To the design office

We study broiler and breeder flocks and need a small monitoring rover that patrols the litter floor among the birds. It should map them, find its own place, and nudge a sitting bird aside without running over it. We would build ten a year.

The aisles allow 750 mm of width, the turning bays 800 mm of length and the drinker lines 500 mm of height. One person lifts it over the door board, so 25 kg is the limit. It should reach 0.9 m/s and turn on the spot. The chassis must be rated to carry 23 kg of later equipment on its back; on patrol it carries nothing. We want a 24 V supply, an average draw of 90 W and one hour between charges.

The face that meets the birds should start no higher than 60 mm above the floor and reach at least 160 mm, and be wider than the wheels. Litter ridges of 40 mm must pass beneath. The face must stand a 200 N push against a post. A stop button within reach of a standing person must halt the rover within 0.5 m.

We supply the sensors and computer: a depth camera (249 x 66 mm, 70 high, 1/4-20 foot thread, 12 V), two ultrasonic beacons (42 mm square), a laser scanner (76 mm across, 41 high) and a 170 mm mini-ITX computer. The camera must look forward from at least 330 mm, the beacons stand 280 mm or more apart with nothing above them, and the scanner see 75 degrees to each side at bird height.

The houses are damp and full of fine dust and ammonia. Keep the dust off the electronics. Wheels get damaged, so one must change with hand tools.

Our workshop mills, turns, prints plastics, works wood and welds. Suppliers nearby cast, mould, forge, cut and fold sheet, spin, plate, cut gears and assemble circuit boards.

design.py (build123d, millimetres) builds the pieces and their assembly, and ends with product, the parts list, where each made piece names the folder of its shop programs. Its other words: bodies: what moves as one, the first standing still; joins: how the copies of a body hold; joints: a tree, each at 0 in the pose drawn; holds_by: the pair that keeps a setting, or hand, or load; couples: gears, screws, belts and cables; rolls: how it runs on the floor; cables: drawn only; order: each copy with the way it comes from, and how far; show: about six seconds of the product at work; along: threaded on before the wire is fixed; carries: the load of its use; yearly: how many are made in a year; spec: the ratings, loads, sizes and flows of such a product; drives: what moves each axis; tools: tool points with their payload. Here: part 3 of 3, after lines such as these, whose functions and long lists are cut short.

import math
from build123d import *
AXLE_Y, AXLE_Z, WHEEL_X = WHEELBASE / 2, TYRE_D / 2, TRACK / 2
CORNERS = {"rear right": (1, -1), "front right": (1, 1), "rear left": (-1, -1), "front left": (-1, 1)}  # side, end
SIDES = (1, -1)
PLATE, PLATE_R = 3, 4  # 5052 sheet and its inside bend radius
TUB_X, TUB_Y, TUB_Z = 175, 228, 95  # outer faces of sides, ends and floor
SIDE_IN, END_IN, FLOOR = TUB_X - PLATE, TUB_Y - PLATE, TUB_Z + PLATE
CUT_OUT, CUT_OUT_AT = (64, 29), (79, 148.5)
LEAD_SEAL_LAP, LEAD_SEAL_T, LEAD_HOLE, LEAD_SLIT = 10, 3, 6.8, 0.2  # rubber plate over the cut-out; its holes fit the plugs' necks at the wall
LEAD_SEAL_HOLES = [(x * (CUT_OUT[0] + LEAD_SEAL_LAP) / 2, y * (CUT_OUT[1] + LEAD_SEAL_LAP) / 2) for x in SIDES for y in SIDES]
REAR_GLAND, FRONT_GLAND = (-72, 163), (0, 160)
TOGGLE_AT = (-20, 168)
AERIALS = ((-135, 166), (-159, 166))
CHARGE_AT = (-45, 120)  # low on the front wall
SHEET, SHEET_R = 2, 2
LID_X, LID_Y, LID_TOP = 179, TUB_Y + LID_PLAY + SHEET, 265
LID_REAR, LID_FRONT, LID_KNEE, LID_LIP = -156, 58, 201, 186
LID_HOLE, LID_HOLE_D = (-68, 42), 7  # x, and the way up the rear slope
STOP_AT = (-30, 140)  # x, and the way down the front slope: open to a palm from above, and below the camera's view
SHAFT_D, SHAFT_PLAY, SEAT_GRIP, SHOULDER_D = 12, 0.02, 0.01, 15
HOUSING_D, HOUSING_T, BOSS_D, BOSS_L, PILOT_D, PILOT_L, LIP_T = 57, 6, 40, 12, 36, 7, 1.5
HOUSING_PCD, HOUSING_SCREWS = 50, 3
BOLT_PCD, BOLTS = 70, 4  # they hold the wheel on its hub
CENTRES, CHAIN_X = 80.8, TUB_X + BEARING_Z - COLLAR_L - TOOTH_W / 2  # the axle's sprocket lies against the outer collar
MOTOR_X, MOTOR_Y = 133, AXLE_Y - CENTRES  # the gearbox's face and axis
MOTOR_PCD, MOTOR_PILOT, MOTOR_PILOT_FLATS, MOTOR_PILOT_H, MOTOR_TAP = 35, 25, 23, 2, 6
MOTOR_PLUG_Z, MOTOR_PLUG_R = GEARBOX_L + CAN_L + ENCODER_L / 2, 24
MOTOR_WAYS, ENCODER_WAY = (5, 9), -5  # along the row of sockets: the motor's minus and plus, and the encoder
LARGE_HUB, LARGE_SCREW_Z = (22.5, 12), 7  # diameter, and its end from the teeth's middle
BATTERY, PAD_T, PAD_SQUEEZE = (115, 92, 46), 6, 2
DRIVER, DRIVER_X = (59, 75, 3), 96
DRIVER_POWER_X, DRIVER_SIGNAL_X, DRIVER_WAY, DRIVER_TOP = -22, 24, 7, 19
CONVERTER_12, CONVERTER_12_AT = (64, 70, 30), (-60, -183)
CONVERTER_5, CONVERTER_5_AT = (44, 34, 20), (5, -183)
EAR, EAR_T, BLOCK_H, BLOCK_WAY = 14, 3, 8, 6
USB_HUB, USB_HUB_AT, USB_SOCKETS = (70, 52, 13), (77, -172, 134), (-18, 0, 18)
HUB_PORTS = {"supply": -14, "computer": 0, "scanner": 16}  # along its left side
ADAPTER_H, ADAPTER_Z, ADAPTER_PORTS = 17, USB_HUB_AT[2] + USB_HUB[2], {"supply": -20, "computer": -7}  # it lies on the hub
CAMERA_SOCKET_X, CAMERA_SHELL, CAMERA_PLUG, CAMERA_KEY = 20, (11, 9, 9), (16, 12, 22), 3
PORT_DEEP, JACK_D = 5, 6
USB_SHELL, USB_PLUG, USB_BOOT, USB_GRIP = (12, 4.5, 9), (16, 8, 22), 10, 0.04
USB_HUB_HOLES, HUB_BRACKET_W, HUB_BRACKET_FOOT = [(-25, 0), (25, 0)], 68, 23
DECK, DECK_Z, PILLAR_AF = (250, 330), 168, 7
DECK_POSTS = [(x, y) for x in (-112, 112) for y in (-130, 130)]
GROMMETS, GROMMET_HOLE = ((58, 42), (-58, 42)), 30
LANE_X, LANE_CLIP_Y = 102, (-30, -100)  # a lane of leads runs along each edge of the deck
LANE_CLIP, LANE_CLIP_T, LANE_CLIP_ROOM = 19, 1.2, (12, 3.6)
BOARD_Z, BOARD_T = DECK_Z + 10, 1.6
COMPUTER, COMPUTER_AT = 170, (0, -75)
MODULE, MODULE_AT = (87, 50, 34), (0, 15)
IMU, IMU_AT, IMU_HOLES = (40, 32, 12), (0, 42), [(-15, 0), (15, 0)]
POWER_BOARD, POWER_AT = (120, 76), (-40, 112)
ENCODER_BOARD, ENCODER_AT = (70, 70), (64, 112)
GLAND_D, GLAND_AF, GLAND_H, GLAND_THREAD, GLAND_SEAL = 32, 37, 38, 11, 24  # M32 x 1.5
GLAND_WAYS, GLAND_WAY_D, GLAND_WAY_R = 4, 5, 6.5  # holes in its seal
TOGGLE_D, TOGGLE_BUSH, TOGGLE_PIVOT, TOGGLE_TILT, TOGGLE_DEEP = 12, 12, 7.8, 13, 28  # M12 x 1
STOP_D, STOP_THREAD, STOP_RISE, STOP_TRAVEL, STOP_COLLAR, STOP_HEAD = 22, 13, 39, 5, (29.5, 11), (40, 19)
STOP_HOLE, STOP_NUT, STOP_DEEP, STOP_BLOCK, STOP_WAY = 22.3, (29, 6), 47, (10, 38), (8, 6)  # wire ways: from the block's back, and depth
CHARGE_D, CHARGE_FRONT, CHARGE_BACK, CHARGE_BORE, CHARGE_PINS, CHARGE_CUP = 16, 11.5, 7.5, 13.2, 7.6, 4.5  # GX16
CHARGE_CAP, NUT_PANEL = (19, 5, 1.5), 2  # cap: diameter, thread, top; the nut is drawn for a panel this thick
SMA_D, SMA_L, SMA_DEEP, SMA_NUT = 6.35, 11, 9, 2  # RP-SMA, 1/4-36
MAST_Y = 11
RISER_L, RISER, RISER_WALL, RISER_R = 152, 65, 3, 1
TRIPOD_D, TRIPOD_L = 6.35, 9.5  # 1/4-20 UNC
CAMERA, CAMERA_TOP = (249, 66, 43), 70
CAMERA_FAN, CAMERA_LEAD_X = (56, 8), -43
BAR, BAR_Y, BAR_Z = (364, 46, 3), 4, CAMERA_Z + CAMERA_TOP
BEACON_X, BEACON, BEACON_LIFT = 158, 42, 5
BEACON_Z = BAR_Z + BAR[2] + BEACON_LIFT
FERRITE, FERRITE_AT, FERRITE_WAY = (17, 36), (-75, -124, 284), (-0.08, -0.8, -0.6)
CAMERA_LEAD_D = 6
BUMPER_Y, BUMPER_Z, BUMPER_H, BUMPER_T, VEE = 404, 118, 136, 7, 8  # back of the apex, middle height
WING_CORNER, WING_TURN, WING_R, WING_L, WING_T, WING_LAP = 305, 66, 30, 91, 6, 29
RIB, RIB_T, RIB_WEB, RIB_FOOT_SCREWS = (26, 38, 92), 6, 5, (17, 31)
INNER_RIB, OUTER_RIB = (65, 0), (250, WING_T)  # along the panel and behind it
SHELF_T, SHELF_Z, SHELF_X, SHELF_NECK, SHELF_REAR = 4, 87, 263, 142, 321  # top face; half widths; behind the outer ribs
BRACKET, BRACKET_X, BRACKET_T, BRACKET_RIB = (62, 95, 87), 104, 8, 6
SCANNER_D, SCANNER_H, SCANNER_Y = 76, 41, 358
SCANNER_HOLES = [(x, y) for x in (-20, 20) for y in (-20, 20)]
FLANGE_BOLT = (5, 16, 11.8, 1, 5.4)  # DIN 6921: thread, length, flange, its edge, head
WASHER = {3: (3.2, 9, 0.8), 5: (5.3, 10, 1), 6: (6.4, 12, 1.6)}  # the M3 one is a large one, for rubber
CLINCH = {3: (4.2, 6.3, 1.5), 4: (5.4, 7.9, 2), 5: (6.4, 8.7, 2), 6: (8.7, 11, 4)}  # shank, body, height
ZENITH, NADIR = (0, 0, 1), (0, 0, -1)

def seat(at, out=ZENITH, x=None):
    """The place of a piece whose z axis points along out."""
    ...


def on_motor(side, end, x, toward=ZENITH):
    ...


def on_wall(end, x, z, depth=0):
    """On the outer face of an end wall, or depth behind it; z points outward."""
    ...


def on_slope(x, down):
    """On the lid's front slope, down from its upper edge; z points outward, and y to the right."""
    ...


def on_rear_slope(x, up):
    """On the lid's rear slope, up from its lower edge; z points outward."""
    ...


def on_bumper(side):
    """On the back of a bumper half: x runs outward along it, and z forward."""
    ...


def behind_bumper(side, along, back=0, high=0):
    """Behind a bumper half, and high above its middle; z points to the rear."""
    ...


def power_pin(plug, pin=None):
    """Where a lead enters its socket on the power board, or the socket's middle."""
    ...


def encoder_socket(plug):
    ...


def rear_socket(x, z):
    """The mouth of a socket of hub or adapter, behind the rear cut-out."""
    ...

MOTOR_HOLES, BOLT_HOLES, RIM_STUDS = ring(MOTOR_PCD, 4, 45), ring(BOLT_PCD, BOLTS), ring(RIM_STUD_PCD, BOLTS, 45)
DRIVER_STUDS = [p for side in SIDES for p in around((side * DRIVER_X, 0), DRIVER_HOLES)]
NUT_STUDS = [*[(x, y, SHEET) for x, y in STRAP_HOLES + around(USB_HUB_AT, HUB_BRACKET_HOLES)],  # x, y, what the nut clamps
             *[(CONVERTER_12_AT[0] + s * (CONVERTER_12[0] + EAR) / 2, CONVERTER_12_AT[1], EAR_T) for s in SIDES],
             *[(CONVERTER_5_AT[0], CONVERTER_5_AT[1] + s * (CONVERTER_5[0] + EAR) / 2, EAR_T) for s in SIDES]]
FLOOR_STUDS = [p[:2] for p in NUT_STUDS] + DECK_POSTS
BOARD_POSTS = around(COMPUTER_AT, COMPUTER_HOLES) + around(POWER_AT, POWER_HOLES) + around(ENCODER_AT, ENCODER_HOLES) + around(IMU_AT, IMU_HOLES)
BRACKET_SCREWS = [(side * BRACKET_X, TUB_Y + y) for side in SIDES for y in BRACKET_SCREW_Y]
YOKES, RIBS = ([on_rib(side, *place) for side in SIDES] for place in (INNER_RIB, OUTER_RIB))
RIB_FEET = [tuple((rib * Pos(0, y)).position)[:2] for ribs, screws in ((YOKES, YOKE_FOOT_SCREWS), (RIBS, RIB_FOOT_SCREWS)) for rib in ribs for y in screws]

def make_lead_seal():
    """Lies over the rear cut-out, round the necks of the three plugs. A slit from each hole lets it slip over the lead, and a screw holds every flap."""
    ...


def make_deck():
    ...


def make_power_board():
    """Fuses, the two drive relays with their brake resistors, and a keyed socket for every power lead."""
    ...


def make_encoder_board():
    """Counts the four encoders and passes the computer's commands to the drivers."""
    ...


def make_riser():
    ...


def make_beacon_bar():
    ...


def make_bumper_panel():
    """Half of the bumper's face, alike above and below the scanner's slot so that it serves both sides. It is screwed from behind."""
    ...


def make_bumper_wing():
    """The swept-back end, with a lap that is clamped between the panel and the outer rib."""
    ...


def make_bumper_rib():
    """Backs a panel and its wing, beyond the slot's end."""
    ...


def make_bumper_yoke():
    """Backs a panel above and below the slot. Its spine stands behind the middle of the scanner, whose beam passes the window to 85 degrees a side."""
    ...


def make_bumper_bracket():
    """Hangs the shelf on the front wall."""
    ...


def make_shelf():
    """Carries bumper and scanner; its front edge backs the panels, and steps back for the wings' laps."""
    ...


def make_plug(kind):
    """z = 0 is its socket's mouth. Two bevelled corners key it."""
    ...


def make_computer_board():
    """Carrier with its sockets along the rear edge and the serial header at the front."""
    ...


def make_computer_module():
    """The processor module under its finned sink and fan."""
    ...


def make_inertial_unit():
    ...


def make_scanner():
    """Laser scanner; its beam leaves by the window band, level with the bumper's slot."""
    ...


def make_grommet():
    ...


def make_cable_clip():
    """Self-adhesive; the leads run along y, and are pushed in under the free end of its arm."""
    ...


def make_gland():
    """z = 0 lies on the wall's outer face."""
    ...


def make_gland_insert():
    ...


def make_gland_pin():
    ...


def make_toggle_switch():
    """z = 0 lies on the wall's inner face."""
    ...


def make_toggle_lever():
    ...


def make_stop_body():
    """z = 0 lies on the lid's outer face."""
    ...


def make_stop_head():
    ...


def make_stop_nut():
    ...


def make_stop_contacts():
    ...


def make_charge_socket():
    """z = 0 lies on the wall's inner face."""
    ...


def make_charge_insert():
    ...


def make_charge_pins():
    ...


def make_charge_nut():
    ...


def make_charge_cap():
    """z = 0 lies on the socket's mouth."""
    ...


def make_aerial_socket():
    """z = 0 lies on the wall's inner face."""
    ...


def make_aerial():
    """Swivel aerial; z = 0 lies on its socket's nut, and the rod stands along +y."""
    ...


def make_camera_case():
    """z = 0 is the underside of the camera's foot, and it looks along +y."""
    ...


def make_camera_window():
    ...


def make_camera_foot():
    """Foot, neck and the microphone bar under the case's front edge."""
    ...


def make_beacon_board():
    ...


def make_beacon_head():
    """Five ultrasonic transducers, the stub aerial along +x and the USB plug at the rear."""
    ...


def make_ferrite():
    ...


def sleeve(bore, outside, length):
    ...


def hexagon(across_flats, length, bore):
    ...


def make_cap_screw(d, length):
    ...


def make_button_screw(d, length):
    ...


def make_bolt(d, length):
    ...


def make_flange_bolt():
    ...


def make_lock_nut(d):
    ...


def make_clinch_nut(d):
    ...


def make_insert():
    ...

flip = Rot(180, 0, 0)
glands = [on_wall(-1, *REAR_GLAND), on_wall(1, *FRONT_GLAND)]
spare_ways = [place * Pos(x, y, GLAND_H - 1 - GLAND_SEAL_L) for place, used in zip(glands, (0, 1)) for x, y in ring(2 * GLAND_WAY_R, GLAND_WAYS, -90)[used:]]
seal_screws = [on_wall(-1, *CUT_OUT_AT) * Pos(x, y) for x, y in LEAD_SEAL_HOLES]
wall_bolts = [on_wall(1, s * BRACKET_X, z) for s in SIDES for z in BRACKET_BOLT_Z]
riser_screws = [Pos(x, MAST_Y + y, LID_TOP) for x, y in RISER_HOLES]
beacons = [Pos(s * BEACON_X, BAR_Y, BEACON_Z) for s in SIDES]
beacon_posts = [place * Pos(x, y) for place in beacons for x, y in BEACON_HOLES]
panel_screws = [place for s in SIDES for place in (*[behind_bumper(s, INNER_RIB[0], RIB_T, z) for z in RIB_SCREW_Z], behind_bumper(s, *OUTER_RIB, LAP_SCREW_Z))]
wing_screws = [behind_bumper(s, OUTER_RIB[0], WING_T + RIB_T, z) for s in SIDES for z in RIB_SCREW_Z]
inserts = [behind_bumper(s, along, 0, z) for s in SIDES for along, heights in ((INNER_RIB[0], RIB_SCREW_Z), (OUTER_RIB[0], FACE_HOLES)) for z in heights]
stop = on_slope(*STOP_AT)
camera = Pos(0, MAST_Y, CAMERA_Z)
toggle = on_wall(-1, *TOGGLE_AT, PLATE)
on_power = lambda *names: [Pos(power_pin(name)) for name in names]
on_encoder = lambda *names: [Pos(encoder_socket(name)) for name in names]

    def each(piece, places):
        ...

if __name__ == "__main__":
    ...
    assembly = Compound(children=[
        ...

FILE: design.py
        Pos(0, 0, DECK_Z) * make_deck(),  # Deck-1
        *each(make_cap_screw(4, 10), [Pos(x, y, DECK_Z + SHEET) for x, y in DECK_POSTS]),  # Deck screw
        *each(make_grommet(), [Pos(x, y, DECK_Z + SHEET) for x, y in GROMMETS]),  # Grommet
        *each(make_cable_clip(), [Pos(s * LANE_X, y, DECK_Z + SHEET) * Rot(0, 0, 90 - 90 * s) for s in SIDES for y in LANE_CLIP_Y]),  # Cable clip
        *each(sleeve(3, CLINCH[3][0], BOARD_Z - DECK_Z), [Pos(x, y, DECK_Z) for x, y in BOARD_POSTS]),  # Board standoff
        Pos(*COMPUTER_AT, BOARD_Z) * make_computer_board(),  # Computer board-1
        Pos(*COMPUTER_AT, BOARD_Z) * Pos(*MODULE_AT, BOARD_T) * make_computer_module(),  # Computer module-1
        Pos(*POWER_AT, BOARD_Z) * make_power_board(),  # Power board-1
        Pos(*ENCODER_AT, BOARD_Z) * make_encoder_board(),  # Encoder board-1
        Pos(*IMU_AT, BOARD_Z) * make_inertial_unit(),  # Inertial unit-1
        *each(make_cap_screw(3, 6), [Pos(x, y, BOARD_Z + BOARD_T) for x, y in BOARD_POSTS]),  # Board screw
        *each(make_plug("XT60"), on_power("battery", "switch")),  # Main plug
        *each(make_plug("XT30"), on_power("left driver", "right driver")),  # Driver plug
        *each(make_plug("VH2"), on_power("12 V", "5 V", "charge")),  # Supply plug
        *each(make_plug("PH2"), on_power("stop")),  # Stop plug
        *each(make_plug("XH3"), on_power("stop sense") + on_encoder("stop sense")),  # Sense plug
        *each(make_plug("XH2"), on_encoder("left driver", "right driver")),  # Signal plug
        *each(make_plug("XH4"), on_encoder(*CORNERS, "computer")),  # Encoder plug

        *each(make_gland(), glands),  # Gland
        *each(make_gland_insert(), glands),  # Gland insert
        *each(make_gland_pin(), spare_ways),  # Gland pin
        *each(hexagon(41, 7, GLAND_D), [place * Pos(0, 0, -PLATE) * flip for place in glands]),  # Gland nut
        toggle * make_toggle_switch(),  # Main switch-1
        toggle * Pos(0, 0, TOGGLE_PIVOT) * Rot(0, -TOGGLE_TILT, 0) * make_toggle_lever(),  # Switch lever-1
        on_wall(-1, *TOGGLE_AT) * hexagon(14, 2.5, TOGGLE_D),  # Switch nut-1
        stop * make_stop_body(),  # Stop button-1
        stop * make_stop_head(),  # Stop head-1
        stop * make_stop_nut(),  # Stop nut-1
        stop * make_stop_contacts(),  # Stop contacts-1
        on_wall(1, *CHARGE_AT, PLATE) * make_charge_socket(),  # Charge socket-1
        on_wall(1, *CHARGE_AT, PLATE) * make_charge_insert(),  # Charge insert-1
        on_wall(1, *CHARGE_AT, PLATE) * make_charge_pins(),  # Charge pins-1
        on_wall(1, *CHARGE_AT, NUT_PANEL) * make_charge_nut(),  # Charge nut-1
        on_wall(1, *CHARGE_AT, PLATE - CHARGE_FRONT) * make_charge_cap(),  # Charge cap-1
        *each(make_aerial_socket(), [on_wall(-1, x, z, PLATE) for x, z in AERIALS]),  # Aerial socket
        *each(hexagon(8, SMA_NUT, SMA_D), [on_wall(-1, x, z) for x, z in AERIALS]),  # Aerial nut
        *each(make_aerial(), [on_wall(-1, x, z, -SMA_NUT) for x, z in AERIALS]),  # Aerial
        on_wall(-1, *CUT_OUT_AT) * make_lead_seal(),  # Lead seal-1
        *each(make_clinch_nut(3), [place * Pos(0, 0, -PLATE) * flip for place in seal_screws]),  # Lead seal nut
        *each(sleeve(*WASHER[3]), [place * Pos(0, 0, LEAD_SEAL_T) for place in seal_screws]),  # Lead seal washer
        *each(make_button_screw(3, 10), [place * Pos(0, 0, LEAD_SEAL_T + WASHER[3][2]) for place in seal_screws]),  # Lead seal screw

        Pos(0, MAST_Y, LID_TOP) * make_riser(),  # Riser-1
        *each(make_button_screw(4, 12), [place * Pos(0, 0, -SHEET) * flip for place in riser_screws]),  # Riser screw
        *each(make_lock_nut(4), [place * Pos(0, 0, RISER_WALL) for place in riser_screws]),  # Riser nut
        camera * make_camera_foot(),  # Camera foot-1
        camera * make_camera_case(),  # Camera case-1
        camera * make_camera_window(),  # Camera window-1
        camera * Pos(0, 0, -RISER_WALL) * flip * make_cap_screw(TRIPOD_D, TRIPOD_L),  # Tripod screw-1
        seat(FERRITE_AT, FERRITE_WAY) * make_ferrite(),  # Ferrite-1
        Pos(0, BAR_Y, BAR_Z) * make_beacon_bar(),  # Beacon bar-1
        *each(hexagon(4, BEACON_LIFT, 2), [place * flip for place in beacon_posts]),  # Beacon standoff
        *each(make_cap_screw(2, 5), [place * Pos(0, 0, -BEACON_LIFT - BAR[2]) * flip for place in beacon_posts]),  # Bar screw
        *each(make_beacon_board(), beacons),  # Beacon board
        *each(make_beacon_head(), beacons),  # Beacon head
        *each(make_cap_screw(2, 4), [place * Pos(0, 0, BOARD_T) for place in beacon_posts]),  # Beacon screw

        *each(make_bumper_bracket(), [Pos(s * BRACKET_X, TUB_Y, SHELF_Z) for s in SIDES]),  # Bumper bracket
        *each(make_clinch_nut(6), [place * Pos(0, 0, -PLATE) * flip for place in wall_bolts]),  # Bracket nut
        *each(sleeve(*WASHER[6]), [place * Pos(0, 0, BRACKET_T) for place in wall_bolts]),  # Bracket washer
        *each(make_bolt(6, 20), [place * Pos(0, 0, BRACKET_T + WASHER[6][2]) for place in wall_bolts]),  # Bracket bolt
        Pos(0, 0, SHELF_Z - SHELF_T) * make_shelf(),  # Shelf-1
        *each(make_clinch_nut(5), [Pos(x, y, SHELF_Z - SHELF_T) * flip for x, y in BRACKET_SCREWS]),  # Shelf nut
        *each(sleeve(*WASHER[5]), [Pos(x, y, SHELF_Z + BRACKET_T) for x, y in BRACKET_SCREWS]),  # Shelf washer
        *each(make_cap_screw(5, 16), [Pos(x, y, SHELF_Z + BRACKET_T + WASHER[5][2]) for x, y in BRACKET_SCREWS]),  # Shelf screw
        *each(make_bumper_yoke(), YOKES),  # Bumper yoke
        *each(make_bumper_rib(), RIBS),  # Bumper rib
        *each(make_clinch_nut(5), [Pos(x, y, SHELF_Z - SHELF_T) * flip for x, y in RIB_FEET]),  # Rib nut
        *each(make_flange_bolt(), [Pos(x, y, SHELF_Z + RIB_T) for x, y in RIB_FEET]),  # Rib screw
        *each(make_bumper_wing(), [on_bumper(s) for s in SIDES]),  # Bumper wing
        *each(make_bumper_panel(), [on_bumper(s) for s in SIDES]),  # Bumper panel
        *each(make_insert(), inserts),  # Panel insert
        *each(make_button_screw(4, 10), panel_screws),  # Panel screw
        *each(make_button_screw(4, 16), wing_screws),  # Wing screw
        Pos(0, SCANNER_Y, SHELF_Z) * make_scanner(),  # Laser scanner-1
        *each(make_button_screw(3, 8), [Pos(x, SCANNER_Y + y, SHELF_Z - SHELF_T) * flip for x, y in SCANNER_HOLES]),  # Scanner screw
    ])


# ================================================================ harness
def cable(d, finish, *corners):
    """A lead in straight runs between its corners, bent at each to four diameters where there is room."""
    points = [Vector(c) for c in corners]
    runs = [b - a for a, b in zip(points, points[1:])]
    wants = [0, *[4 * d * math.tan(math.radians(u.get_angle(v)) / 2) for u, v in zip(runs, runs[1:])], 0]
    room = [min(1, (run.length - 0.5) / max(a + b, 0.01)) for run, a, b in zip(runs, wants, wants[1:])]
    through = [(points[0], runs[0])]
    for k in range(1, len(runs)):
        back = wants[k] * min(room[k - 1], room[k])
        through += [(points[k] - runs[k - 1].normalized() * back, runs[k - 1]), (points[k] + runs[k].normalized() * back, runs[k])]
    return lead(d, finish, through + [(points[-1], runs[-1])])


def hanging(d, finish, *points):
    """A lead that hangs in a smooth curve through its points."""
    points = [Vector(p) for p in points]
    runs = [(b - a).normalized() for a, b in zip(points, points[1:])]
    return lead(d, finish, zip(points, [runs[0], *[u + v for u, v in zip(runs, runs[1:])], runs[-1]]))


def lead(d, finish, through):
    return {"d": d, "finish": finish, "through": [["frame", [round(v, 2) for v in p], [round(v, 3) for v in way.normalized()]] for p, way in through]}


def over(point, z):
    return (point[0], point[1], z)


def driver_terminal(side, way):
    """Ways 0 and 1 are the first motor, 2 is minus, 3 plus, and 4 and 5 the second motor.
    They count from the rear on the right driver, and from the front on the left one, which is turned round."""
    return (side * (DRIVER_X + DRIVER_POWER_X), side * (way - 2.5) * DRIVER_WAY, FLOOR + DRIVER_TOP)


def motor_terminal(side, end, across):
    """A place on a gearmotor's row of sockets; the front right and rear left motors lie the other way up."""
    return tuple((on_motor(side, end, MOTOR_X, (0, -end, 0)) * Pos(MOTOR_PLUG_R, across, -MOTOR_PLUG_Z)).position)


def converter_terminal(large, way):
    """Ways 0 and 1 are the input, 2 and 3 the output."""
    (x, y), high = (CONVERTER_12_AT, CONVERTER_12[2]) if large else (CONVERTER_5_AT, CONVERTER_5[2])
    along = (way - 1.5) * BLOCK_WAY
    return (x + along * large, y + along * (not large), FLOOR + high + BLOCK_H)

def harness():
    black, poles = "black rubber", ("black rubber", "red rubber")  # minus, plus
    rear, top, port_x = COMPUTER_AT[1] - COMPUTER / 2, BOARD_Z + BOARD_T, USB_HUB_AT[0] - USB_HUB[0] / 2 + PORT_DEEP
    hub_z, adapter_z = USB_HUB_AT[2] + USB_HUB[2] / 2, ADAPTER_Z + ADAPTER_H / 2
    hub_y, adapter_y = ({name: USB_HUB_AT[1] + y for name, y in ports.items()} for ports in (HUB_PORTS, ADAPTER_PORTS))
    lane = DECK_Z + SHEET + LANE_CLIP_T + LANE_CLIP_ROOM[1] / 2
    leads = []
    for n, colour in enumerate(poles):
        # Battery, 2.5 mm2, up through the left grommet.
        start, end = (-53, 36 + 5 * n, FLOOR + BATTERY[2]), power_pin("battery", n)
        leads.append(cable(3.5, colour, start, over(start, 214 + 5 * n), over(end, 214 + 5 * n), end))
        # Main switch, 2.5 mm2, through the clips on the deck's left edge.
        start, end = power_pin("switch", n), (TOGGLE_AT[0] - 5 + 10 * n, -END_IN + TOGGLE_DEEP, TOGGLE_AT[1])
        x, y, z = -LANE_X - 2 + 4 * n, -174 + 4 * n, 212 + 5 * n
        leads.append(cable(3.5, poles[1], start, over(start, z), (x, start[1] - 24, z), (x, 40, lane), (x, y, lane), (end[0] - 24, y, lane), (end[0], y, end[2]), end))
        # Stop button, 0.25 mm2; a loop hangs in the front bay, so that the lid lifts 100 mm before the plug is pulled.
        way = lambda out: (on_slope(*STOP_AT) * Pos(0, (2 * n - 1) * (STOP_BLOCK[1] / 2 - STOP_WAY[1] + out), STOP_WAY[0] - STOP_DEEP)).position
        start, bend = power_pin("stop", n), way(16)
        leads.append(cable(1.5, "blue rubber", start, over(start, 204 + 2 * n), (-84 - 2 * n, 160, 204 + 2 * n), (-84 - 2 * n, 192, 186), (-84 - 2 * n, 192, 112 - 2 * n),
                           (bend.X, 178, 112 - 2 * n), bend, way(0)))
        # Charging socket, 0.5 mm2, over the deck's front edge.
        start, end = power_pin("charge", n), (CHARGE_AT[0] + (n - 0.5) * CHARGE_PINS, END_IN - CHARGE_BACK - CHARGE_CUP, CHARGE_AT[1])
        y = 196 - 2.5 * n
        leads.append(cable(2, colour, start, over(start, 204), (start[0], 165, 204), (start[0], y, 180), (end[0], y, 145), (end[0], y, end[2]), end))
        # Converters, 0.75 mm2, through the clips on the deck's right edge.
        for plug, large, k in (("12 V", True, n), ("5 V", False, 3 - n)):
            start, end = power_pin(plug, n), converter_terminal(large, n)
            x, z, level = LANE_X + 2.4 * (k - 1.5), 228 - 2.4 * k, lane + 2.4 * (k == 0)
            leads.append(cable(2, colour, start, over(start, z), (x, 55, z), (x, 0, lane), (x, -150, lane), (x, end[1], level), over(end, level), end))
        # 12 V, 0.75 mm2: a pair to the computer, and a pair to the camera's adapter.
        start, x, z = converter_terminal(True, 2 + n), -63.2 + 2.4 * n, adapter_z - 1.2 + 2.4 * n
        leads.append(cable(2, colour, start, over(start, 150), (x, -178.5, 166), (x, -178.5, top + 5.5), (x, rear, top + 5.5)))
        leads.append(cable(2, colour, start, over(start, z), (-36, adapter_y["supply"], z), (port_x, adapter_y["supply"], z)))
        # 5 V to the USB hub.
        start, y = converter_terminal(False, 2 + n), hub_y["supply"] - 1.2 + 2.4 * n
        leads.append(cable(2, colour, start, over(start, hub_z), (start[0] + 18, y, hub_z), (port_x, y, hub_z)))
        for side, name in ((1, "right"), (-1, "left")):
            # Each driver's supply, 1.5 mm2, through the grommet of its side.
            k = n if side > 0 else 1 - n
            start, end, hole = power_pin(f"{name} driver", n), driver_terminal(side, 2 + n), (side * 64.5, 38 + 5 * k)
            leads.append(cable(3, colour, start, over(start, 208 + 4 * n), over(hole, 208 + 4 * n), over(hole, 158 - 4 * k), over(end, 146 - 4 * k), end))
            for e in SIDES:
                # Each motor, 1 mm2.
                start = motor_terminal(side, e, MOTOR_WAYS[n])
                end, y, z = driver_terminal(side, 2.5 + side * e * (2.5 - n)), e * (62 + 3 * n), AXLE_Z + MOTOR_WAYS[n]
                leads.append(cable(2.4, colour, start, (start[0], y, start[2]), (end[0] + side * 4, y, z), over(end, z), end))
    for k, (name, (side, e)) in enumerate(CORNERS.items()):
        # Each encoder, four cores.
        start, end = motor_terminal(side, e, ENCODER_WAY), encoder_socket(name)
        hole, z = (side * (55.5 + 4.5 * (e < 0)), 50 - 16 * (e < 0)), 204 + 4 * k
        way = [(hole[0], 62, start[2]), over(hole, 150)] if e > 0 else [(hole[0] + side * 3, -62, start[2]), (hole[0], -46, 156), over(hole, 156)]
        leads.append(cable(3, "grey rubber", start, (start[0], e * 62, start[2]), *way, over(hole, z), over(end, z), end))
    for side, name in ((1, "right"), (-1, "left")):
        # Each driver's serial line, two cores.
        start, end, hole = encoder_socket(f"{name} driver"), (side * (DRIVER_X + DRIVER_SIGNAL_X), 0, FLOOR + DRIVER_TOP), (side * 61, 48)
        z = 222 - 12 * (side > 0)
        leads.append(cable(2.2, "yellow rubber", start, over(start, z), over(hole, z), over(hole, 153), over(end, 146), end))
    boot = lambda x, z, plug: rear_socket(x, z) - Vector(0, plug[2] + USB_BOOT, 0)
    plugs = [boot(CAMERA_SOCKET_X, adapter_z, CAMERA_PLUG), *[boot(x, hub_z, USB_PLUG) for x in USB_SOCKETS]]
    behind = lambda k, back: plugs[k] - Vector(0, back, 0)
    serial, sense_from, sense_to = encoder_socket("computer"), power_pin("stop sense"), encoder_socket("stop sense")
    way_z = FRONT_GLAND[1] - GLAND_WAY_R
    beacon_plug = lambda side, back=0: (side * BEACON_X, BAR_Y - BEACON / 2 - 16 - back, BEACON_Z + BOARD_T + 2.5)
    camera_lead = lambda back: (CAMERA_LEAD_X, MAST_Y - CAMERA[1] / 2 - 5 - back, BAR_Z - CAMERA[2] / 2)
    ferrite = lambda k: Vector(FERRITE_AT) + Vector(FERRITE_WAY).normalized() * (k * FERRITE[1] / 2)
    leads += [
        # The state of stop button and relays, three cores, from the power board to the encoder board.
        cable(2.6, "blue rubber", sense_from, over(sense_from, 204), (20, 156, 204), (sense_to[0], 156, 204), over(sense_to, 204), sense_to),
        # The computer's links: USB hub, camera adapter, inertial unit, encoder board and both aerials.
        *[cable(3.5, "blue rubber", (port_x, y, z), (18, y, z), (18, y, top + socket), (18, rear, top + socket))
          for y, z, socket in ((hub_y["computer"], hub_z, 4), (adapter_y["computer"], adapter_z, 11))],
        cable(3, black, (IMU_AT[0], IMU_AT[1] - IMU[1] / 2, top + 4), (0, rear + COMPUTER, top + 4)),
        cable(3, "grey rubber", serial, over(serial, 222), (45, 1, 222), (45, 1, top + 9)),
        *[cable(1.8, "grey rubber", (x, -END_IN + SMA_DEEP, z), (x, -196, z), (x + 14, -170, 195), (-112, -66 + 8 * k, 195), (-MODULE[0] / 2, -66 + 8 * k, 195)) for k, (x, z) in enumerate(AERIALS)],
        # The scanner's USB lead, gripped by the front gland's slit seal; inside, it lies on the battery clamp.
        cable(GLAND_WAY_D, black, (0, SCANNER_Y - SCANNER_D / 2, SHELF_Z + 8), (0, 292, SHELF_Z + 8), (0, 292, way_z), (0, 186, way_z), (40, 150, way_z), (40, -60, way_z),
              (16, -100, way_z), (16, -126, way_z), (16, hub_y["scanner"], hub_z), (port_x, hub_y["scanner"], hub_z)),
        # Outside: the camera's cable and the two beacons' USB leads, all into the rear cut-out.
        hanging(CAMERA_LEAD_D, black, camera_lead(0), camera_lead(4), (-45, -46, 373), (-57, -66, 343), (-70, -94, 309), *map(ferrite, (-1, -0.6, 0.6, 1)), (-79, -166, 266), (-90, -215, 241),
                (-97, -250, 228), (-89, -274, 217), (-57, -286, 204), (-20, -288, 184), (18, -284, 169), (60, -276, 158), (88, -262, 155), behind(0, 6), plugs[0]),
        hanging(3, black, beacon_plug(-1), beacon_plug(-1, 4), (-155, -49, 403), (-141, -62, 369), (-126, -80, 338), (-110, -120, 296), (-96, -170, 262), (-95, -215, 231), (-99, -250, 205), (-87, -270, 188),
                (-57, -275, 164), (-31, -276, 146), (0, -276, 111), (24, -274, 73), (43, -272, 60), (66, -268, 73), (85, -262, 106), (83, -256, 128), behind(2, 6), plugs[2]),
        hanging(3, black, beacon_plug(1), beacon_plug(1, 3), (152, -50, 404), (136, -70, 386), (109, -105, 343), (82, -140, 304), (35, -185, 262), (-12, -235, 214), (-33, -252, 182), (-42, -258, 145),
                (-33, -260, 111), (-6, -260, 102), (28, -258, 112), (52, -252, 131), behind(1, 6), plugs[1]),
    ]
    return leads


# ================================================================ product
def made(folder, material, finish, **more):
    return {"folder": folder, "material": material, "finish": finish, **more}


def unit(name, material, finish, grams, *threads, **more):
    return {"bought": name, "material": material, "finish": finish, "grams": grams, **({"threads": list(threads)} if threads else {}), **more}


def thread(male, d, pitch, start, stop):
    return {"male": male, "d": d, "pitch": pitch, "from": list(start), "to": list(stop)}


def tapped(d, pitch, places, start, stop):
    return [thread(False, d, pitch, (x, y, start), (x, y, stop)) for x, y in places]


def nth(name, k, each=1):
    """The copies of a piece that belong to the k-th of several like groups."""
    return [f"{name}-{k * each + i + 1}" for i in range(each)]


def every(name, count):
    return nth(name, 0, count)


def put(copies, way=ZENITH, travel=30, **more):
    return {"put": [copies] if isinstance(copies, str) else copies, "from": [round(v, 4) for v in way], "travel": travel, **more}


def first(*copies):
    return {"put": list(copies)}


def group(name, *steps):
    return {"group": name, "steps": list(steps)}


def wheel_body(k):
    ones = ("Axle", "Sprocket key", "Axle sprocket", "Axle sprocket screw", "Hub key", "Hub", "Hub screw", "Shaft circlip", "Inner rim", "Outer rim", "Tyre", "Inner tube")
    return [c for name, count in [*[(n, 1) for n in ones], ("Bearing inner ring", 2), ("Collar", 2), ("Collar screw", 2), *[(n, BOLTS) for n in ("Wheel bolt", "Rim stud", "Rim nut")]] for c in nth(name, k, count)]


def chassis_steps():
    nuts = lambda inner, side: [c for k, (s, _) in enumerate(CORNERS.values()) if s == side for c in nth("Housing nut", 2 * k + inner, HOUSING_SCREWS)]
    return [
        first("Tub-1"), put(every("Floor stud", len(FLOOR_STUDS)), NADIR), put(every("Driver stud", len(DRIVER_STUDS)), NADIR),
        *[put(nuts(0, s), (-s, 0, 0), 10) for s in SIDES],
        *[step for k, s in enumerate(SIDES, 1) for step in (group(f"inner wall {k}", first(f"Inner wall-{k}"), put(nuts(1, s), (s, 0, 0), 10)), put(f"@inner wall {k}", ZENITH, 180))],
        put(every("Gusset", 2), ZENITH, 170),
        group("rear wall", first("Rear wall-1"), put(nth("Lid nut", 0, 3) + every("Lead seal nut", len(LEAD_SEAL_HOLES)), (0, 1, 0), 10)), put("@rear wall", (0, -1, 0)),
        group("front wall", first("Front wall-1"), put(nth("Lid nut", 1, 3) + every("Bracket nut", 4), (0, -1, 0), 10)), put("@front wall", (0, 1, 0))]


def axle_steps(k, side, end):
    out, inward, keyed, n = (side, 0, 0), (-side, 0, 0), (0, end, 0), k + 1
    cartridge = lambda m, way: group(f"bearing {m}", first(f"Bearing housing-{m}"), put([f"Bearing outer ring-{m}", f"Bearing inner ring-{m}"], way, 20), put(f"Bore circlip-{m}", way, 10))
    outer, inner = 2 * k + 1, 2 * k + 2
    return [
        cartridge(outer, out), cartridge(inner, inward),
        group(f"axle {n}", first(f"Axle-{n}"), put(f"@bearing {outer}", inward, 80), put(f"Collar-{outer}", inward, 60), put(f"Collar screw-{outer}", keyed, 10),
              put([f"Sprocket key-{n}", f"Hub key-{n}"], keyed, 10), put(f"Axle sprocket-{n}", inward, 50), put(f"Axle sprocket screw-{n}", (0, 0, -side * end), 10)),
        {"put": [f"@bearing {inner}"], "path": [[-side * (PILOT_L + 3), 0, 0], [0, 0, 170]]}, put(nth("Housing screw", inner - 1, HOUSING_SCREWS), inward, 35),
        put(f"@axle {n}", out, 70), put(nth("Housing screw", outer - 1, HOUSING_SCREWS), out, 25),
        put(f"Collar-{inner}", inward, 15), put(f"Collar screw-{inner}", Vector(0, -end, 1).normalized(), 10)]


def motor_steps(k, side, end):
    out, inward, n = (side, 0, 0), (-side, 0, 0), k + 1
    return [
        group(f"pinion {n}", first(f"Motor sprocket-{n}"), *[put([f"Pinion outer ring-{m}", f"Pinion inner ring-{m}"], way, 10) for m, way in ((2 * n - 1, inward), (2 * n, out))]),
        group(f"drive {n}", first(f"Motor mount-{n}"), put(f"@pinion {n}", inward, 40), put([f"{part}-{n}" for part in ("Gearbox", "Motor", "Encoder", "Motor shaft")], inward),
              put(nth("Motor screw", k, 4), out, 46), put(f"Motor sprocket screw-{n}", ZENITH)),
        put(f"@drive {n}", ZENITH, 170),
        {"put": [f"Chain-{n}"], "in_place": "wound"},  # laid round both sprockets and closed by its connecting link, clip toward the gearbox; drawn as one piece
        put(nth("Tension screw", k, 2), out, 20)]  # in service, a spanner reaches both between tyre and tub


def wheel_steps(k, side, end):
    out, n = (side, 0, 0), k + 1
    return [
        put(f"Hub-{n}", out, 45), put(f"Hub screw-{n}", (0, end, 0), 10), put(f"Shaft circlip-{n}", out, 10),
        group(f"outer rim {n}", first(f"Outer rim-{n}"), put(nth("Rim stud", k, BOLTS), out, 45)),
        group(f"wheel {n}", first(f"Tyre-{n}", f"Inner tube-{n}"), put(f"@outer rim {n}", out, 60), put(f"Inner rim-{n}", (-side, 0, 0), 50), put(nth("Rim nut", k, BOLTS), (-side, 0, 0), 45)),
        put(f"@wheel {n}", out, 60), put(nth("Wheel bolt", k, BOLTS), out, 45)]


def electrics_steps():
    ahead, astern = (0, 1, 0), (0, -1, 0)
    return [
        *[put(nth("Driver sink", k) + nth("Driver board", k), ZENITH, 170) for k in range(2)], put(every("Driver nut", len(DRIVER_STUDS))),
        put("Battery-1", ZENITH, 170), group("clamp", first("Battery clamp-1"), put("Battery pad-1", NADIR, 50)), put("@clamp", ZENITH, 170),
        put(["Large converter-1", "Small converter-1"], ZENITH, 170),
        group("hub", first("USB bracket-1"), put("USB hub-1"), put("Camera adapter-1"), put(every("USB hub screw", 2), NADIR, 25)), put("@hub", ZENITH, 170),
        put(every("Floor nut", len(NUT_STUDS))), put(every("Deck pillar", 4), ZENITH, 170),
        put(["Gland-1", "Gland insert-1"], astern, 15), put("Gland nut-1", ahead, 12), put(["Gland-2", "Gland insert-2"], ahead, 15), put("Gland nut-2", astern, 12),
        put(GLAND_PINS[0], astern, 20), put(GLAND_PINS[1], ahead, 20),
        {"put": ["Main switch-1", "Switch lever-1"], "path": [[0, TOGGLE_BUSH + 1, 0], [4, 17, 0]]}, put("Switch nut-1", astern, 30),
        put(["Charge socket-1", "Charge insert-1", "Charge pins-1"], astern, 15), put("Charge nut-1", ahead, 12), put("Charge cap-1", ahead, 10),
        put(every("Aerial socket", 2), ahead, 15), put(every("Aerial nut", 2), astern, 12),
        group("deck", first("Deck-1"), put(every("Board standoff", len(BOARD_POSTS)), NADIR, 12), put(every("Grommet", 2) + every("Cable clip", 4), ZENITH, 10),
              put(["Computer board-1", "Computer module-1"]), put(["Power board-1", "Encoder board-1", "Inertial unit-1"]), put(every("Board screw", len(BOARD_POSTS)), ZENITH, 10)),
        put("@deck", ZENITH, 110), put(every("Deck screw", 4), ZENITH, 15),
        put(every("Main plug", 2) + every("Driver plug", 2) + every("Supply plug", 3) + ["Stop plug-1"] + every("Sense plug", 2) + every("Signal plug", 2) + every("Encoder plug", 5))]


def bumper_steps():
    ahead = (0, 1, 0)
    facing = [on_bumper(s).z_axis.direction for s in SIDES]
    panel = lambda k: group(f"panel {k + 1}", first(f"Bumper panel-{k + 1}"), put(nth("Panel insert", k, 7), -facing[k], 10))
    half = lambda k: (put(f"Bumper wing-{k + 1}", facing[k]), put(f"@panel {k + 1}", facing[k]), put(nth("Panel screw", k, 4) + nth("Wing screw", k, 3), -facing[k], 20))
    return [
        put(every("Bumper bracket", 2), ahead), put(every("Bracket washer", 4), ahead, 10), put(every("Bracket bolt", 4), ahead, 25), panel(0), panel(1),
        group("bumper", first("Shelf-1"), put(every("Shelf nut", 4) + every("Rib nut", len(RIB_FEET)), NADIR, 10), put(every("Bumper yoke", 2) + every("Bumper rib", 2)), put(every("Rib screw", len(RIB_FEET)), ZENITH, 20),
              *half(0), *half(1), put("Laser scanner-1", ZENITH, 105), put(every("Scanner screw", 4), NADIR, 12)),
        put("@bumper", ahead, 110), put(every("Shelf washer", 4), ZENITH, 10), put(every("Shelf screw", 4), ZENITH, 20)]


def lid_steps():
    out = on_slope(*STOP_AT).z_axis.direction
    return [
        group("mast", first("Riser-1"), put(["Camera foot-1", "Camera case-1", "Camera window-1"]), put("Tripod screw-1", NADIR, 75)),
        group("beacons", first("Beacon bar-1"), put(every("Beacon standoff", 8), ZENITH, 10), put(every("Bar screw", 8), NADIR, 10),
              *[put(nth("Beacon board", k) + nth("Beacon head", k)) for k in range(2)], put(every("Beacon screw", 8))),
        group("lid", first("Lid-1"), put("Lid seal-1", (0, 1, 0), 10), put("Lid seal-2", (0, -1, 0), 10), put("Vent-1", -on_rear_slope(*LID_HOLE).z_axis.direction, 10),
              put(["Stop button-1", "Stop head-1"], out, 20), put("Stop nut-1", -out, 15), put("Stop contacts-1", -out, 10),
              put("@mast"), put(every("Riser screw", 4), NADIR, 15), put(every("Riser nut", 4), ZENITH, 10), put("@beacons")),
        put("@lid", ZENITH, 90), put(nth("Lid screw", 0, 3), (0, -1, 0), 12), put(nth("Lid screw", 1, 3), (0, 1, 0), 12),
        put(every("Aerial", 2), (0, -1, 0), 12), put(every("USB plug", 2) + ["Camera plug-1"], (0, -1, 0), 55), put("Ferrite-1"),
        put("Lead seal-1", (0, -1, 0), 15),  # slipped round the leads by its slits
        put(every("Lead seal washer", len(LEAD_SEAL_HOLES)), (0, -1, 0), 10), put(every("Lead seal screw", len(LEAD_SEAL_HOLES)), (0, -1, 0), 15)]


SHEET_ALU, BAR_ALU, BARE, BLACK, ANODISED = "aluminium 5052-H32", "aluminium 6061-T6", "aluminium", "black plastic", "black anodised"
GEARMOTOR = "planetary gear motor 42 mm, 24 V, 49:1, 122 rpm, 1.8 N m, Hall encoder"
TYRE = "pneumatic tyre 3.00-4 with inner tube, 254 x 82, diamond tread"
DRIVER_UNIT = "dual DC motor driver 24 V 2 x 12 A, serial input, current limit"
COMPUTER_UNIT = "embedded GPU computer on a mini-ITX carrier, 12 V 15 W, with heat sink and fan"
CAMERA_UNIT = "time-of-flight depth camera 249 x 66, USB 3, 12 V 15 W"
BEACON_UNIT = "ultrasonic positioning beacon with radio, USB 5 V 0.5 W"
GLAND_UNIT = "cable gland M32 x 1.5, nylon, with slit four-hole seal and locknut"
SWITCH_UNIT = "toggle switch M12, on-off, SPST, 25 A 28 V DC"
STOP_UNIT = "emergency stop button 22 mm, 40 mm head, twist release, 1 NC"
CHARGE_UNIT = "GX aviation connector, 16 mm panel socket, 2 pins, 125 V, 7 A"
SMA_UNIT = "RP-SMA bulkhead socket with nut and pigtail"
AXLE_BEARING_UNIT = "self-aligning ball bearing 2201-2RS, 12 x 32 x 14, sealed"
SMA_PITCH, TRIPOD_PITCH = 0.706, 1.27
GLAND_PINS = (nth("Gland pin", 0, GLAND_WAYS), nth("Gland pin", 1, GLAND_WAYS)[:-1])  # the scanner's lead takes one hole of the front gland
STANDARD = {
    "CLINCH M3": ["Lid nut", "Lead seal nut"], "CLINCH M4": ["Housing nut"], "CLINCH M5": ["Rib nut", "Shelf nut"], "CLINCH M6": ["Bracket nut"],
    "STUD M3x12": ["Driver stud"], "STUD M4x12": ["Floor stud"], "STANDOFF M3x10": ["Board standoff"], "INSERT M4x4": ["Panel insert"],
    "ISO4762 M2x4": ["Beacon screw"], "ISO4762 M2x5": ["Bar screw"], "ISO4762 M3x6": ["Board screw"], "ISO4762 M4x10": ["Deck screw"],
    "ISO4762 M4x12": ["Housing screw"], "ISO4762 M4x16": ["Motor screw"], "ISO4762 M5x16": ["Shelf screw"],
    "ISO7380 M3x8": ["Scanner screw"], "ISO7380 M3x10": ["Lid screw", "Lead seal screw"], "ISO7380 M3x20": ["USB hub screw"], "ISO7380 M4x10": ["Panel screw"],
    "ISO7380 M4x12": ["Riser screw"], "ISO7380 M4x16": ["Wing screw"],
    "ISO4026 M4x5": ["Axle sprocket screw", "Collar screw"], "ISO4026 M5x5": ["Motor sprocket screw"], "ISO4026 M5x6": ["Hub screw"],
    "ISO4017 M6x20": ["Bracket bolt"], "ISO4017 M8x16": ["Wheel bolt"], "ISO10511 M3": ["Driver nut"], "ISO10511 M4": ["Floor nut", "Riser nut"], "ISO7040 M6": ["Rim nut"],
    "ISO7089 M5": ["Shelf washer"], "ISO7089 M6": ["Bracket washer"], "BEARING 6802": ["Pinion outer ring", "Pinion inner ring"]}
STAINLESS = ("Lid screw", "Lead seal screw", "Housing screw", "Hub screw", "Riser screw", "Scanner screw", "Panel screw", "Wing screw", "Shelf screw",
             "Bar screw", "Beacon screw")  # these see the litter
STATIONS = [(k, name, side, end) for k, (name, (side, end)) in enumerate(CORNERS.items())]

product = {
    "name": "Poultry house monitoring rover",
    "yearly": 10,
    "pieces": {
        "Tub": made("tub", SHEET_ALU, BARE),
        "Rear wall": made("rear_wall", SHEET_ALU, BARE),
        "Front wall": made("front_wall", SHEET_ALU, BARE),
        "Inner wall": made("inner_wall", SHEET_ALU, BARE),
        "Gusset": made("gusset", SHEET_ALU, BARE),
        "Lid": made("lid", SHEET_ALU, BARE),
        "Lid seal": made("lid_seal", "foam", "grey foam"),
        "Lead seal": made("lead_seal", "rubber", "black rubber"),
        "Bearing housing": made("bearing_housing", BAR_ALU, ANODISED),
        "Axle": made("axle", "steel C45", "zinc steel"),
        "Collar": made("collar", "free-cutting steel 11SMnPb30", "zinc steel"),
        "Hub": made("hub", BAR_ALU, ANODISED),
        "Inner rim": made("inner_rim", "steel DC01", "black paint"),
        "Outer rim": made("outer_rim", "steel DC01", "black paint"),
        "Motor mount": made("motor_mount", BAR_ALU, BARE),
        "Motor sprocket": made("motor_sprocket", "steel C45", "blackened steel"),
        "Battery clamp": made("battery_clamp", SHEET_ALU, BARE),
        "Battery pad": made("battery_pad", "foam", "black foam"),
        "USB bracket": made("usb_bracket", SHEET_ALU, BARE),
        "Deck": made("deck", SHEET_ALU, BARE),
        "Power board": made("power_board", "FR4", "green plastic"),
        "Encoder board": made("encoder_board", "FR4", "green plastic"),
        "Riser": made("riser", "aluminium 6063-T6", BARE),
        "Beacon bar": made("beacon_bar", "plywood", "maple"),
        "Bumper panel": made("bumper_panel", "PETG", BLACK),
        "Bumper wing": made("bumper_wing", "PETG", BLACK),
        "Bumper yoke": made("bumper_yoke", "PETG", BLACK),
        "Bumper rib": made("bumper_rib", "PETG", BLACK),
        "Bumper bracket": made("bumper_bracket", "PETG", BLACK),
        "Shelf": made("shelf", SHEET_ALU, ANODISED),

        "Tyre": unit(TYRE, "rubber", "black rubber", 880),
        "Inner tube": unit(TYRE, "butyl rubber", "black rubber", 170, flexible=True),
        "Gearbox": unit(GEARMOTOR, "steel and zinc", "steel", 260, *tapped(4, 0.7, MOTOR_HOLES, 0, -MOTOR_TAP)),
        "Motor": unit(GEARMOTOR, "zinc steel", "grey zinc steel", 310),
        "Encoder": unit(GEARMOTOR, "ABS", BLACK, 18),
        "Motor shaft": unit(GEARMOTOR, "steel C45", "steel", 12),
        "Bearing outer ring": unit(AXLE_BEARING_UNIT, "bearing steel 100Cr6", "steel", 39),
        "Bearing inner ring": unit(AXLE_BEARING_UNIT, "bearing steel 100Cr6", "steel", 14),
        **{name: unit("hex flange bolt M5 x 16, class 8.8, zinc plated, DIN 6921", "steel, class 8.8", "zinc steel", 5, thread(True, 5, 0.8, (0, 0, -1.6), (0, 0, -FLANGE_BOLT[1])))
           for name in ("Tension screw", "Rib screw")},
        "Rim stud": {"bought": "STUD M6x12", "finish": "blackened steel"},
        "Axle sprocket": unit("sprocket 04C-1, 15 teeth, bore 12, keyway 4, set screw", "steel C45", "steel", 35, thread(False, 4, 0.7, (0, LARGE_HUB[0] / 2, LARGE_SCREW_Z), (0, SHAFT_D / 2, LARGE_SCREW_Z))),
        "Chain": unit("roller chain 04C-1, simplex, 38 pitches, with connecting link", "steel", "grey steel", 34),
        "Sprocket key": unit("parallel key DIN6885 A 4 x 4 x 10, steel C45", "steel C45", "bright steel", 1.15),
        "Hub key": unit("parallel key DIN6885 A 4 x 4 x 20, steel C45", "steel C45", "bright steel", 2.4),
        "Bore circlip": unit("bore circlip DIN 472 32 x 1.2, groove 33.7 x 1.3, stainless", "stainless spring steel", "stainless steel", 2.2, flexible=True),
        "Shaft circlip": unit("shaft circlip DIN 471 12 x 1, groove 11.5 x 1.1, stainless", "stainless spring steel", "stainless steel", 0.5, flexible=True),
        "Battery": unit("NiMH battery pack 24 V 4.5 Ah, 20 sub-C cells, with thermal cut-out", "steel", "blue plastic", 1400),
        "Driver sink": unit(DRIVER_UNIT, "aluminium", BARE, 50),
        "Driver board": unit(DRIVER_UNIT, "FR4", "orange plastic", 25),
        "Large converter": unit("DC converter 24 V to 12 V, 6 A, potted", "aluminium", "grey aluminium", 240),
        "Small converter": unit("DC converter 24 V to 5 V, 3 A, potted", "aluminium", "grey aluminium", 55),
        "USB hub": unit("powered USB hub, 4 ports, 5 V, metal case", "aluminium", "black paint", 70),
        "Camera adapter": unit("power and USB 3 adapter of the depth camera, 12 V in, keyed camera socket", "ABS", BLACK, 60, *tapped(3, 0.5, USB_HUB_HOLES, 0, 7)),
        "Camera plug": unit("keyed plug of the depth camera, 12 V and USB 3, moulded on its lead", "PVC", BLACK, 10),
        "USB plug": unit("USB type A plug, moulded on its lead", "PVC", BLACK, 7),
        "Main plug": unit("XT60 cable plug, keyed, 30 A", "PA6", "yellow plastic", 3.5),
        "Driver plug": unit("XT30 cable plug, keyed, 15 A", "PA6", "yellow plastic", 1),
        "Supply plug": unit("JST VH cable plug, 2 ways, keyed, 10 A", "PA6", "white plastic", 0.6),
        "Stop plug": unit("JST PH cable plug, 2 ways, keyed, 2 A", "PA6", "white plastic", 0.1),
        "Sense plug": unit("JST XH cable plug, 3 ways, keyed, 3 A", "PA6", "white plastic", 0.3),
        "Signal plug": unit("JST XH cable plug, 2 ways, keyed, 3 A", "PA6", "white plastic", 0.2),
        "Encoder plug": unit("JST XH cable plug, 4 ways, keyed, 3 A", "PA6", "white plastic", 0.4),
        "Computer board": unit(COMPUTER_UNIT, "FR4", "dark green plastic", 260),
        "Computer module": unit(COMPUTER_UNIT, "aluminium", BARE, 190),
        "Inertial unit": unit("inertial measurement unit, 9 axes, USB 5 V", "ABS", BLACK, 20),
        "Laser scanner": unit("laser scanner 76 x 41, USB 5 V 2.5 W", "ABS", BLACK, 190, *tapped(3, 0.5, SCANNER_HOLES, 0, 6)),
        "Camera foot": unit(CAMERA_UNIT, "ABS", BLACK, 220, *tapped(TRIPOD_D, TRIPOD_PITCH, [(0, 0)], 0, 9)),
        "Camera case": unit(CAMERA_UNIT, "ABS", "#222326 plastic", 720),
        "Camera window": unit(CAMERA_UNIT, "PC", "#08080a plastic", 30),
        "Tripod screw": unit("socket cap screw 1/4-20 UNC x 3/8", "stainless steel 304", "stainless steel", 5, thread(True, TRIPOD_D, TRIPOD_PITCH, (0, 0, 0), (0, 0, -TRIPOD_L))),
        "Ferrite": unit("clip-on ferrite core 17 x 36 for a 6 mm cable", "ferrite", "#222326 plastic", 22),  # two halves that snap shut, drawn as one
        "Beacon board": unit(BEACON_UNIT, "FR4", "#5a2a28 plastic", 20),
        "Beacon head": unit(BEACON_UNIT, "ABS", BLACK, 22),
        "Beacon standoff": unit("hexagon standoff M2 x 5, female-female, 4 across flats, brass", "brass", "brass", 0.5, *tapped(2, 0.4, [(0, 0)], 0, BEACON_LIFT)),
        "Deck pillar": unit("hexagon standoff M4 x 70, female-female, 7 across flats, brass", "brass", "brass", 20, *tapped(4, 0.7, [(0, 0)], 0, 12), *tapped(4, 0.7, [(0, 0)], DECK_Z - FLOOR, DECK_Z - FLOOR - 12)),
        "Grommet": unit("rubber grommet for a 30 mm hole, 30 x 24, 2 mm panel", "rubber", "black rubber", 4.2, flexible=True),
        "Cable clip": unit("self-adhesive cable clip 19 x 19, nylon", "PA6", "white plastic", 0.7),
        "Gland": unit(GLAND_UNIT, "PA6", BLACK, 26, thread(True, GLAND_D, 1.5, (0, 0, 0), (0, 0, -GLAND_THREAD))),
        "Gland insert": unit(GLAND_UNIT, "TPE", "#e6e0cc plastic", 6),
        "Gland pin": unit("sealing pin 5 x 10 for multi-hole cable glands, nylon", "PA6", "grey plastic", 0.2),
        "Vent": unit("self-adhesive vent membrane, 16 mm across, water-repellent acrylic on nylon fabric", "PA6", "white plastic", 0.1),
        "Lead seal washer": unit("large washer M3, 3.2 x 9 x 0.8, stainless", "stainless steel 304", "stainless steel", 0.35),
        "Gland nut": unit(GLAND_UNIT, "PA6", BLACK, 5, *tapped(GLAND_D, 1.5, [(0, 0)], 0, 7)),
        "Main switch": unit(SWITCH_UNIT, "brass", "nickel plated", 24, thread(True, TOGGLE_D, 1, (0, 0, 0.5), (0, 0, TOGGLE_BUSH))),
        "Switch lever": unit(SWITCH_UNIT, "brass", "chrome", 5),
        "Switch nut": unit(SWITCH_UNIT, "brass", "nickel plated", 1.2, *tapped(TOGGLE_D, 1, [(0, 0)], 0, 2.5)),
        "Stop button": unit(STOP_UNIT, "PA6", BLACK, 14, thread(True, STOP_D, 1.5, (0, 0, -STOP_THREAD), (0, 0, -0.5))),
        "Stop head": unit(STOP_UNIT, "PA6", "red plastic", 14),
        "Stop nut": unit(STOP_UNIT, "PA6", "grey plastic", 4, *tapped(STOP_D, 1.5, [(0, 0)], -SHEET - STOP_NUT[1], -SHEET)),
        "Stop contacts": unit(STOP_UNIT, "PA6", "grey plastic", 17),
        "Charge socket": unit(CHARGE_UNIT, "zinc alloy, nickel plated", "nickel", 9.6, thread(True, CHARGE_D, 1, (0, 0, 0), (0, 0, CHARGE_FRONT))),
        "Charge insert": unit(CHARGE_UNIT, "phenolic", BLACK, 1.2),
        "Charge pins": unit(CHARGE_UNIT, "brass, silver plated", "brass", 0.91),
        "Charge nut": unit(CHARGE_UNIT, "brass, nickel plated", "nickel", 1.4, *tapped(CHARGE_D, 1, [(0, 0)], NUT_PANEL, NUT_PANEL + 2)),
        "Charge cap": unit("screw-on dust cap for a GX16 socket, M16 x 1", "zinc alloy, nickel plated", "nickel", 5, *tapped(CHARGE_D, 1, [(0, 0)], -CHARGE_CAP[1], 0)),
        "Aerial socket": unit(SMA_UNIT, "brass", "brass", 4, thread(True, SMA_D, SMA_PITCH, (0, 0, 0), (0, 0, SMA_L))),
        "Aerial nut": unit(SMA_UNIT, "brass", "brass", 0.4, *tapped(SMA_D, SMA_PITCH, [(0, 0)], 0, SMA_NUT)),
        "Aerial": unit("swivel rod aerial 2.4 and 5 GHz, RP-SMA", "ABS", BLACK, 16, *tapped(SMA_D, SMA_PITCH, [(0, 0)], 0, SMA_L - PLATE - SMA_NUT + 1)),
        **{name: {"bought": size, **({"material": "stainless steel 304", "finish": "stainless steel"} if name in STAINLESS else {})} for size, names in STANDARD.items() for name in names},
    },
    "bodies": {
        "frame": ["Tub-1"],
        **{f"{name} wheel": wheel_body(k) for k, name, _, _ in STATIONS},
        **{f"{name} motor": nth("Motor shaft", k) + nth("Motor sprocket", k) + nth("Motor sprocket screw", k) + nth("Pinion inner ring", k, 2) for k, name, _, _ in STATIONS},
        "switch lever": ["Switch lever-1"], "stop head": ["Stop head-1"],
    },
    "joins": [
        # TIG stitch welds; the inner walls' tabs are welded from outside.
        *[[wall, "Tub-1", "weld"] for wall in ("Rear wall-1", "Front wall-1", *every("Inner wall", 2), *every("Gusset", 2))],
        *[[inner, wall, "weld"] for inner in every("Inner wall", 2) for wall in ("Rear wall-1", "Front wall-1")],
        *[[f"Gusset-{n}", f"Inner wall-{n}", "weld"] for n in (1, 2)],
        # Self-clinching fasteners: their knurls and undercuts are drawn as plain shanks
        *[[stud, "Tub-1", "press"] for stud in every("Floor stud", len(FLOOR_STUDS)) + every("Driver stud", len(DRIVER_STUDS))],
        *[[nut, wall, "press"] for k, wall in enumerate(("Rear wall-1", "Front wall-1")) for nut in nth("Lid nut", k, 3)],
        *[[nut, wall, "press"] for k, _, side, _ in STATIONS for inner, wall in enumerate(("Tub-1", f"Inner wall-{1 + (side < 0)}")) for nut in nth("Housing nut", 2 * k + inner, HOUSING_SCREWS)],
        *[[stud, f"Outer rim-{k + 1}", "press"] for k in range(4) for stud in nth("Rim stud", k, BOLTS)],
        *[[nut, "Front wall-1", "press"] for nut in every("Bracket nut", 4)],
        *[[nut, "Rear wall-1", "press"] for nut in every("Lead seal nut", len(LEAD_SEAL_HOLES))],
        *[[nut, "Shelf-1", "press"] for nut in every("Shelf nut", 4) + every("Rib nut", len(RIB_FEET))],
        *[[post, "Deck-1", "press"] for post in every("Board standoff", len(BOARD_POSTS))],
        *[[insert, f"Bumper panel-{k + 1}", "press"] for k in range(2) for insert in nth("Panel insert", k, 7)],  # knurled, and melted in
        *[[f"Bearing inner ring-{2 * k + 1}", f"Axle-{k + 1}", "press"] for k in range(4)],  # and shut in between shoulder and collar
        *[[inner, f"Motor sprocket-{k + 1}", "press"] for k in range(4) for inner in nth("Pinion inner ring", k, 2)],
        *[[plug, "USB hub-1", "press"] for plug in every("USB plug", 2)],  # held by the socket's springs, and pulled out by hand
        ["Camera plug-1", "Camera adapter-1", "press"],  # likewise
        *[[pin, f"Gland insert-{n}", "press"] for n, pins in enumerate(GLAND_PINS, 1) for pin in pins],
        ["Charge insert-1", "Charge socket-1", "press"],  # the socket comes with its insert fixed
        ["Battery pad-1", "Battery clamp-1", "glue"],
        *[[seal, "Lid-1", "glue"] for seal in every("Lid seal", 2)],
        ["Vent-1", "Lid-1", "glue"],
        *[[clip, "Deck-1", "glue"] for clip in every("Cable clip", 4)],
        ["Beacon bar-1", "Camera case-1", "glue"],  # double-sided tape
    ],
    "joints": [
        *[{"name": f"{name} wheel", "type": "hinge", "on": "frame", "moves": f"{name} wheel", "at": [side * TUB_X, end * AXLE_Y, AXLE_Z], "axis": [1, 0, 0]} for _, name, side, end in STATIONS],
        *[{"name": f"{name} motor", "type": "hinge", "on": "frame", "moves": f"{name} motor", "at": [side * CHAIN_X, end * MOTOR_Y, AXLE_Z], "axis": [1, 0, 0]} for _, name, side, end in STATIONS],
        {"name": "main switch", "type": "hinge", "on": "frame", "moves": "switch lever", "at": [TOGGLE_AT[0], -END_IN - TOGGLE_PIVOT, TOGGLE_AT[1]], "axis": [0, 0, 1],
         "range": [0, 2 * TOGGLE_TILT], "holds_by": ["Main switch-1", "Switch lever-1"]},
        {"name": "stop button", "type": "slide", "on": "frame", "moves": "stop head", "at": [round(v, 3) for v in (on_slope(*STOP_AT) * Pos(0, 0, STOP_RISE)).position],
         "axis": [round(-v, 5) for v in on_slope(*STOP_AT).z_axis.direction], "range": [0, STOP_TRAVEL], "holds_by": ["Stop button-1", "Stop head-1"]},  # it latches when pushed, and a twist frees it
    ],
    "couples": [{"follows": f"{name} motor", "drive": f"{name} wheel", "between": [f"Motor sprocket-{k + 1}", f"Axle sprocket-{k + 1}"], "belt": f"Chain-{k + 1}"} for k, name, _, _ in STATIONS],
    # 1.8 N m and 122 rpm at the gearbox, 10:15 by chain; the peak is what the drivers' limit of 5 A gives.
    # The chain pulls 177 N at rated torque and 413 N at the peak. The pinion's own two 6802 take it, 290 N at most of their static 1200 N,
    # and the gearbox's shaft, which is rated for 80 N, gives torque only.
    # A turn on the spot asks about 3.5 N m of each wheel for some seconds; with a full payload the rover turns in arcs.
    "drives": [{"joint": f"{name} wheel", "by": [f"Gearbox-{k + 1}", f"Motor shaft-{k + 1}"], "rated": 2.7, "peak": 6.3, "speed": 488} for k, name, _, _ in STATIONS],
    "rolls": {"along": [0, 1, 0], "wheels": [[f"{name} wheel", f"Tyre-{k + 1}"] for k, name, _, _ in STATIONS]},
    "tools": [{"on": "Lid-1", "at": [0, (LID_REAR + MAST_Y - RISER / 2) / 2, LID_TOP], "payload_kg": 23}],  # the chassis' rating; the rover carries no load at work
    "carries": [{"on": ["Lid-1"], "newtons": 226}],
    # Rails
    #   24 V: battery, 4.5 Ah, through F1 (20 A) and the main switch; 11 A rated, and 22 A with all four motors at their limit, which F1 bears for minutes.
    #   24 V drives: changeover relays K1 and K2 (16 A, 80 A inrush); 10 A at most to each driver. D2 and D3 lead braking current back past an open contact.
    #   24 V stop loop: F4 (1 A), the stop button and both relay coils, 35 mA.
    #   24 V auxiliary: F2 (5 A) to both converters.
    #   Charging: capped front socket, 1.5 A constant current, through D4 and F3 (3 A), ahead of the main switch. D4 leaves its pins dead.
    #   12 V: large converter, 6 A; computer with its fan 1.5 A, camera 1.3 A through its adapter.
    #   5 V: small converter, 3 A, to the USB hub; scanner 0.5 A, beacons 0.2 A. The computer feeds encoder board and inertial unit.
    # Consumers
    #   Motors: one driver channel each (12 A, limited to 5 A), by a red and a black lead. There are no brakes: the drivers brake with the motors.
    #   A dropped relay lays 2.2 ohms across its driver; the motors feed these through the bridge's diodes, and stop the rover in about 0.2 m.
    #   Encoders: J1 to J4 of the encoder board, by four cores each. Drivers: its J6 and J7, serial, with a command timeout.
    #   Camera: its own keyed plug in its adapter, then the computer's USB 3. Beacons, scanner: USB hub, then the computer.
    #   Inertial unit: the computer's USB. Aerials: the computer's radio, by coax.
    #   Stop button: J3 of the power board, by two blue leads and the only plug of its kind. J9 tells J8 of the encoder board of a stop, a charger
    #   or a stuck contact; that board then commands nothing until the computer starts it again.
    "cables": harness(),
    "order": [
        *chassis_steps(),
        *[step for k, _, side, end in STATIONS for step in axle_steps(k, side, end)],
        *[step for k, _, side, end in STATIONS for step in motor_steps(k, side, end)],
        *electrics_steps(), *bumper_steps(), *lid_steps(),
        *[step for k, _, side, end in STATIONS for step in wheel_steps(k, side, end)],
    ],
    "show": [{"move": {"roll": 600}, "seconds": 1.6}, {"move": {"roll": 700}, "seconds": 0.6}, {"move": {"roll": 500}, "seconds": 0.8},
             {"move": {"roll": 720}, "seconds": 0.8}, {"move": {"roll": 0}, "seconds": 2.2}],
    "spec": {
        "grams": 21000,
        "size": [655, 720, 435], "volts": 24, "watts": 90, "run_hours": 1,
        # All that the drives can push, for the seconds of a stall against a post: between two ribs, and at a wing's corner.
        "loads": [{"on": copy, "newtons": 200, "way": [0, -1, 0], "at": [round(v, 1) for v in behind_bumper(1, along, -BUMPER_T, BUMPER_H / 4).position]}
                  for copy, along in (("Bumper panel-1", (INNER_RIB[0] + OUTER_RIB[0]) / 2), ("Bumper wing-1", WING_CORNER - WING_R / 2))],
    },
}
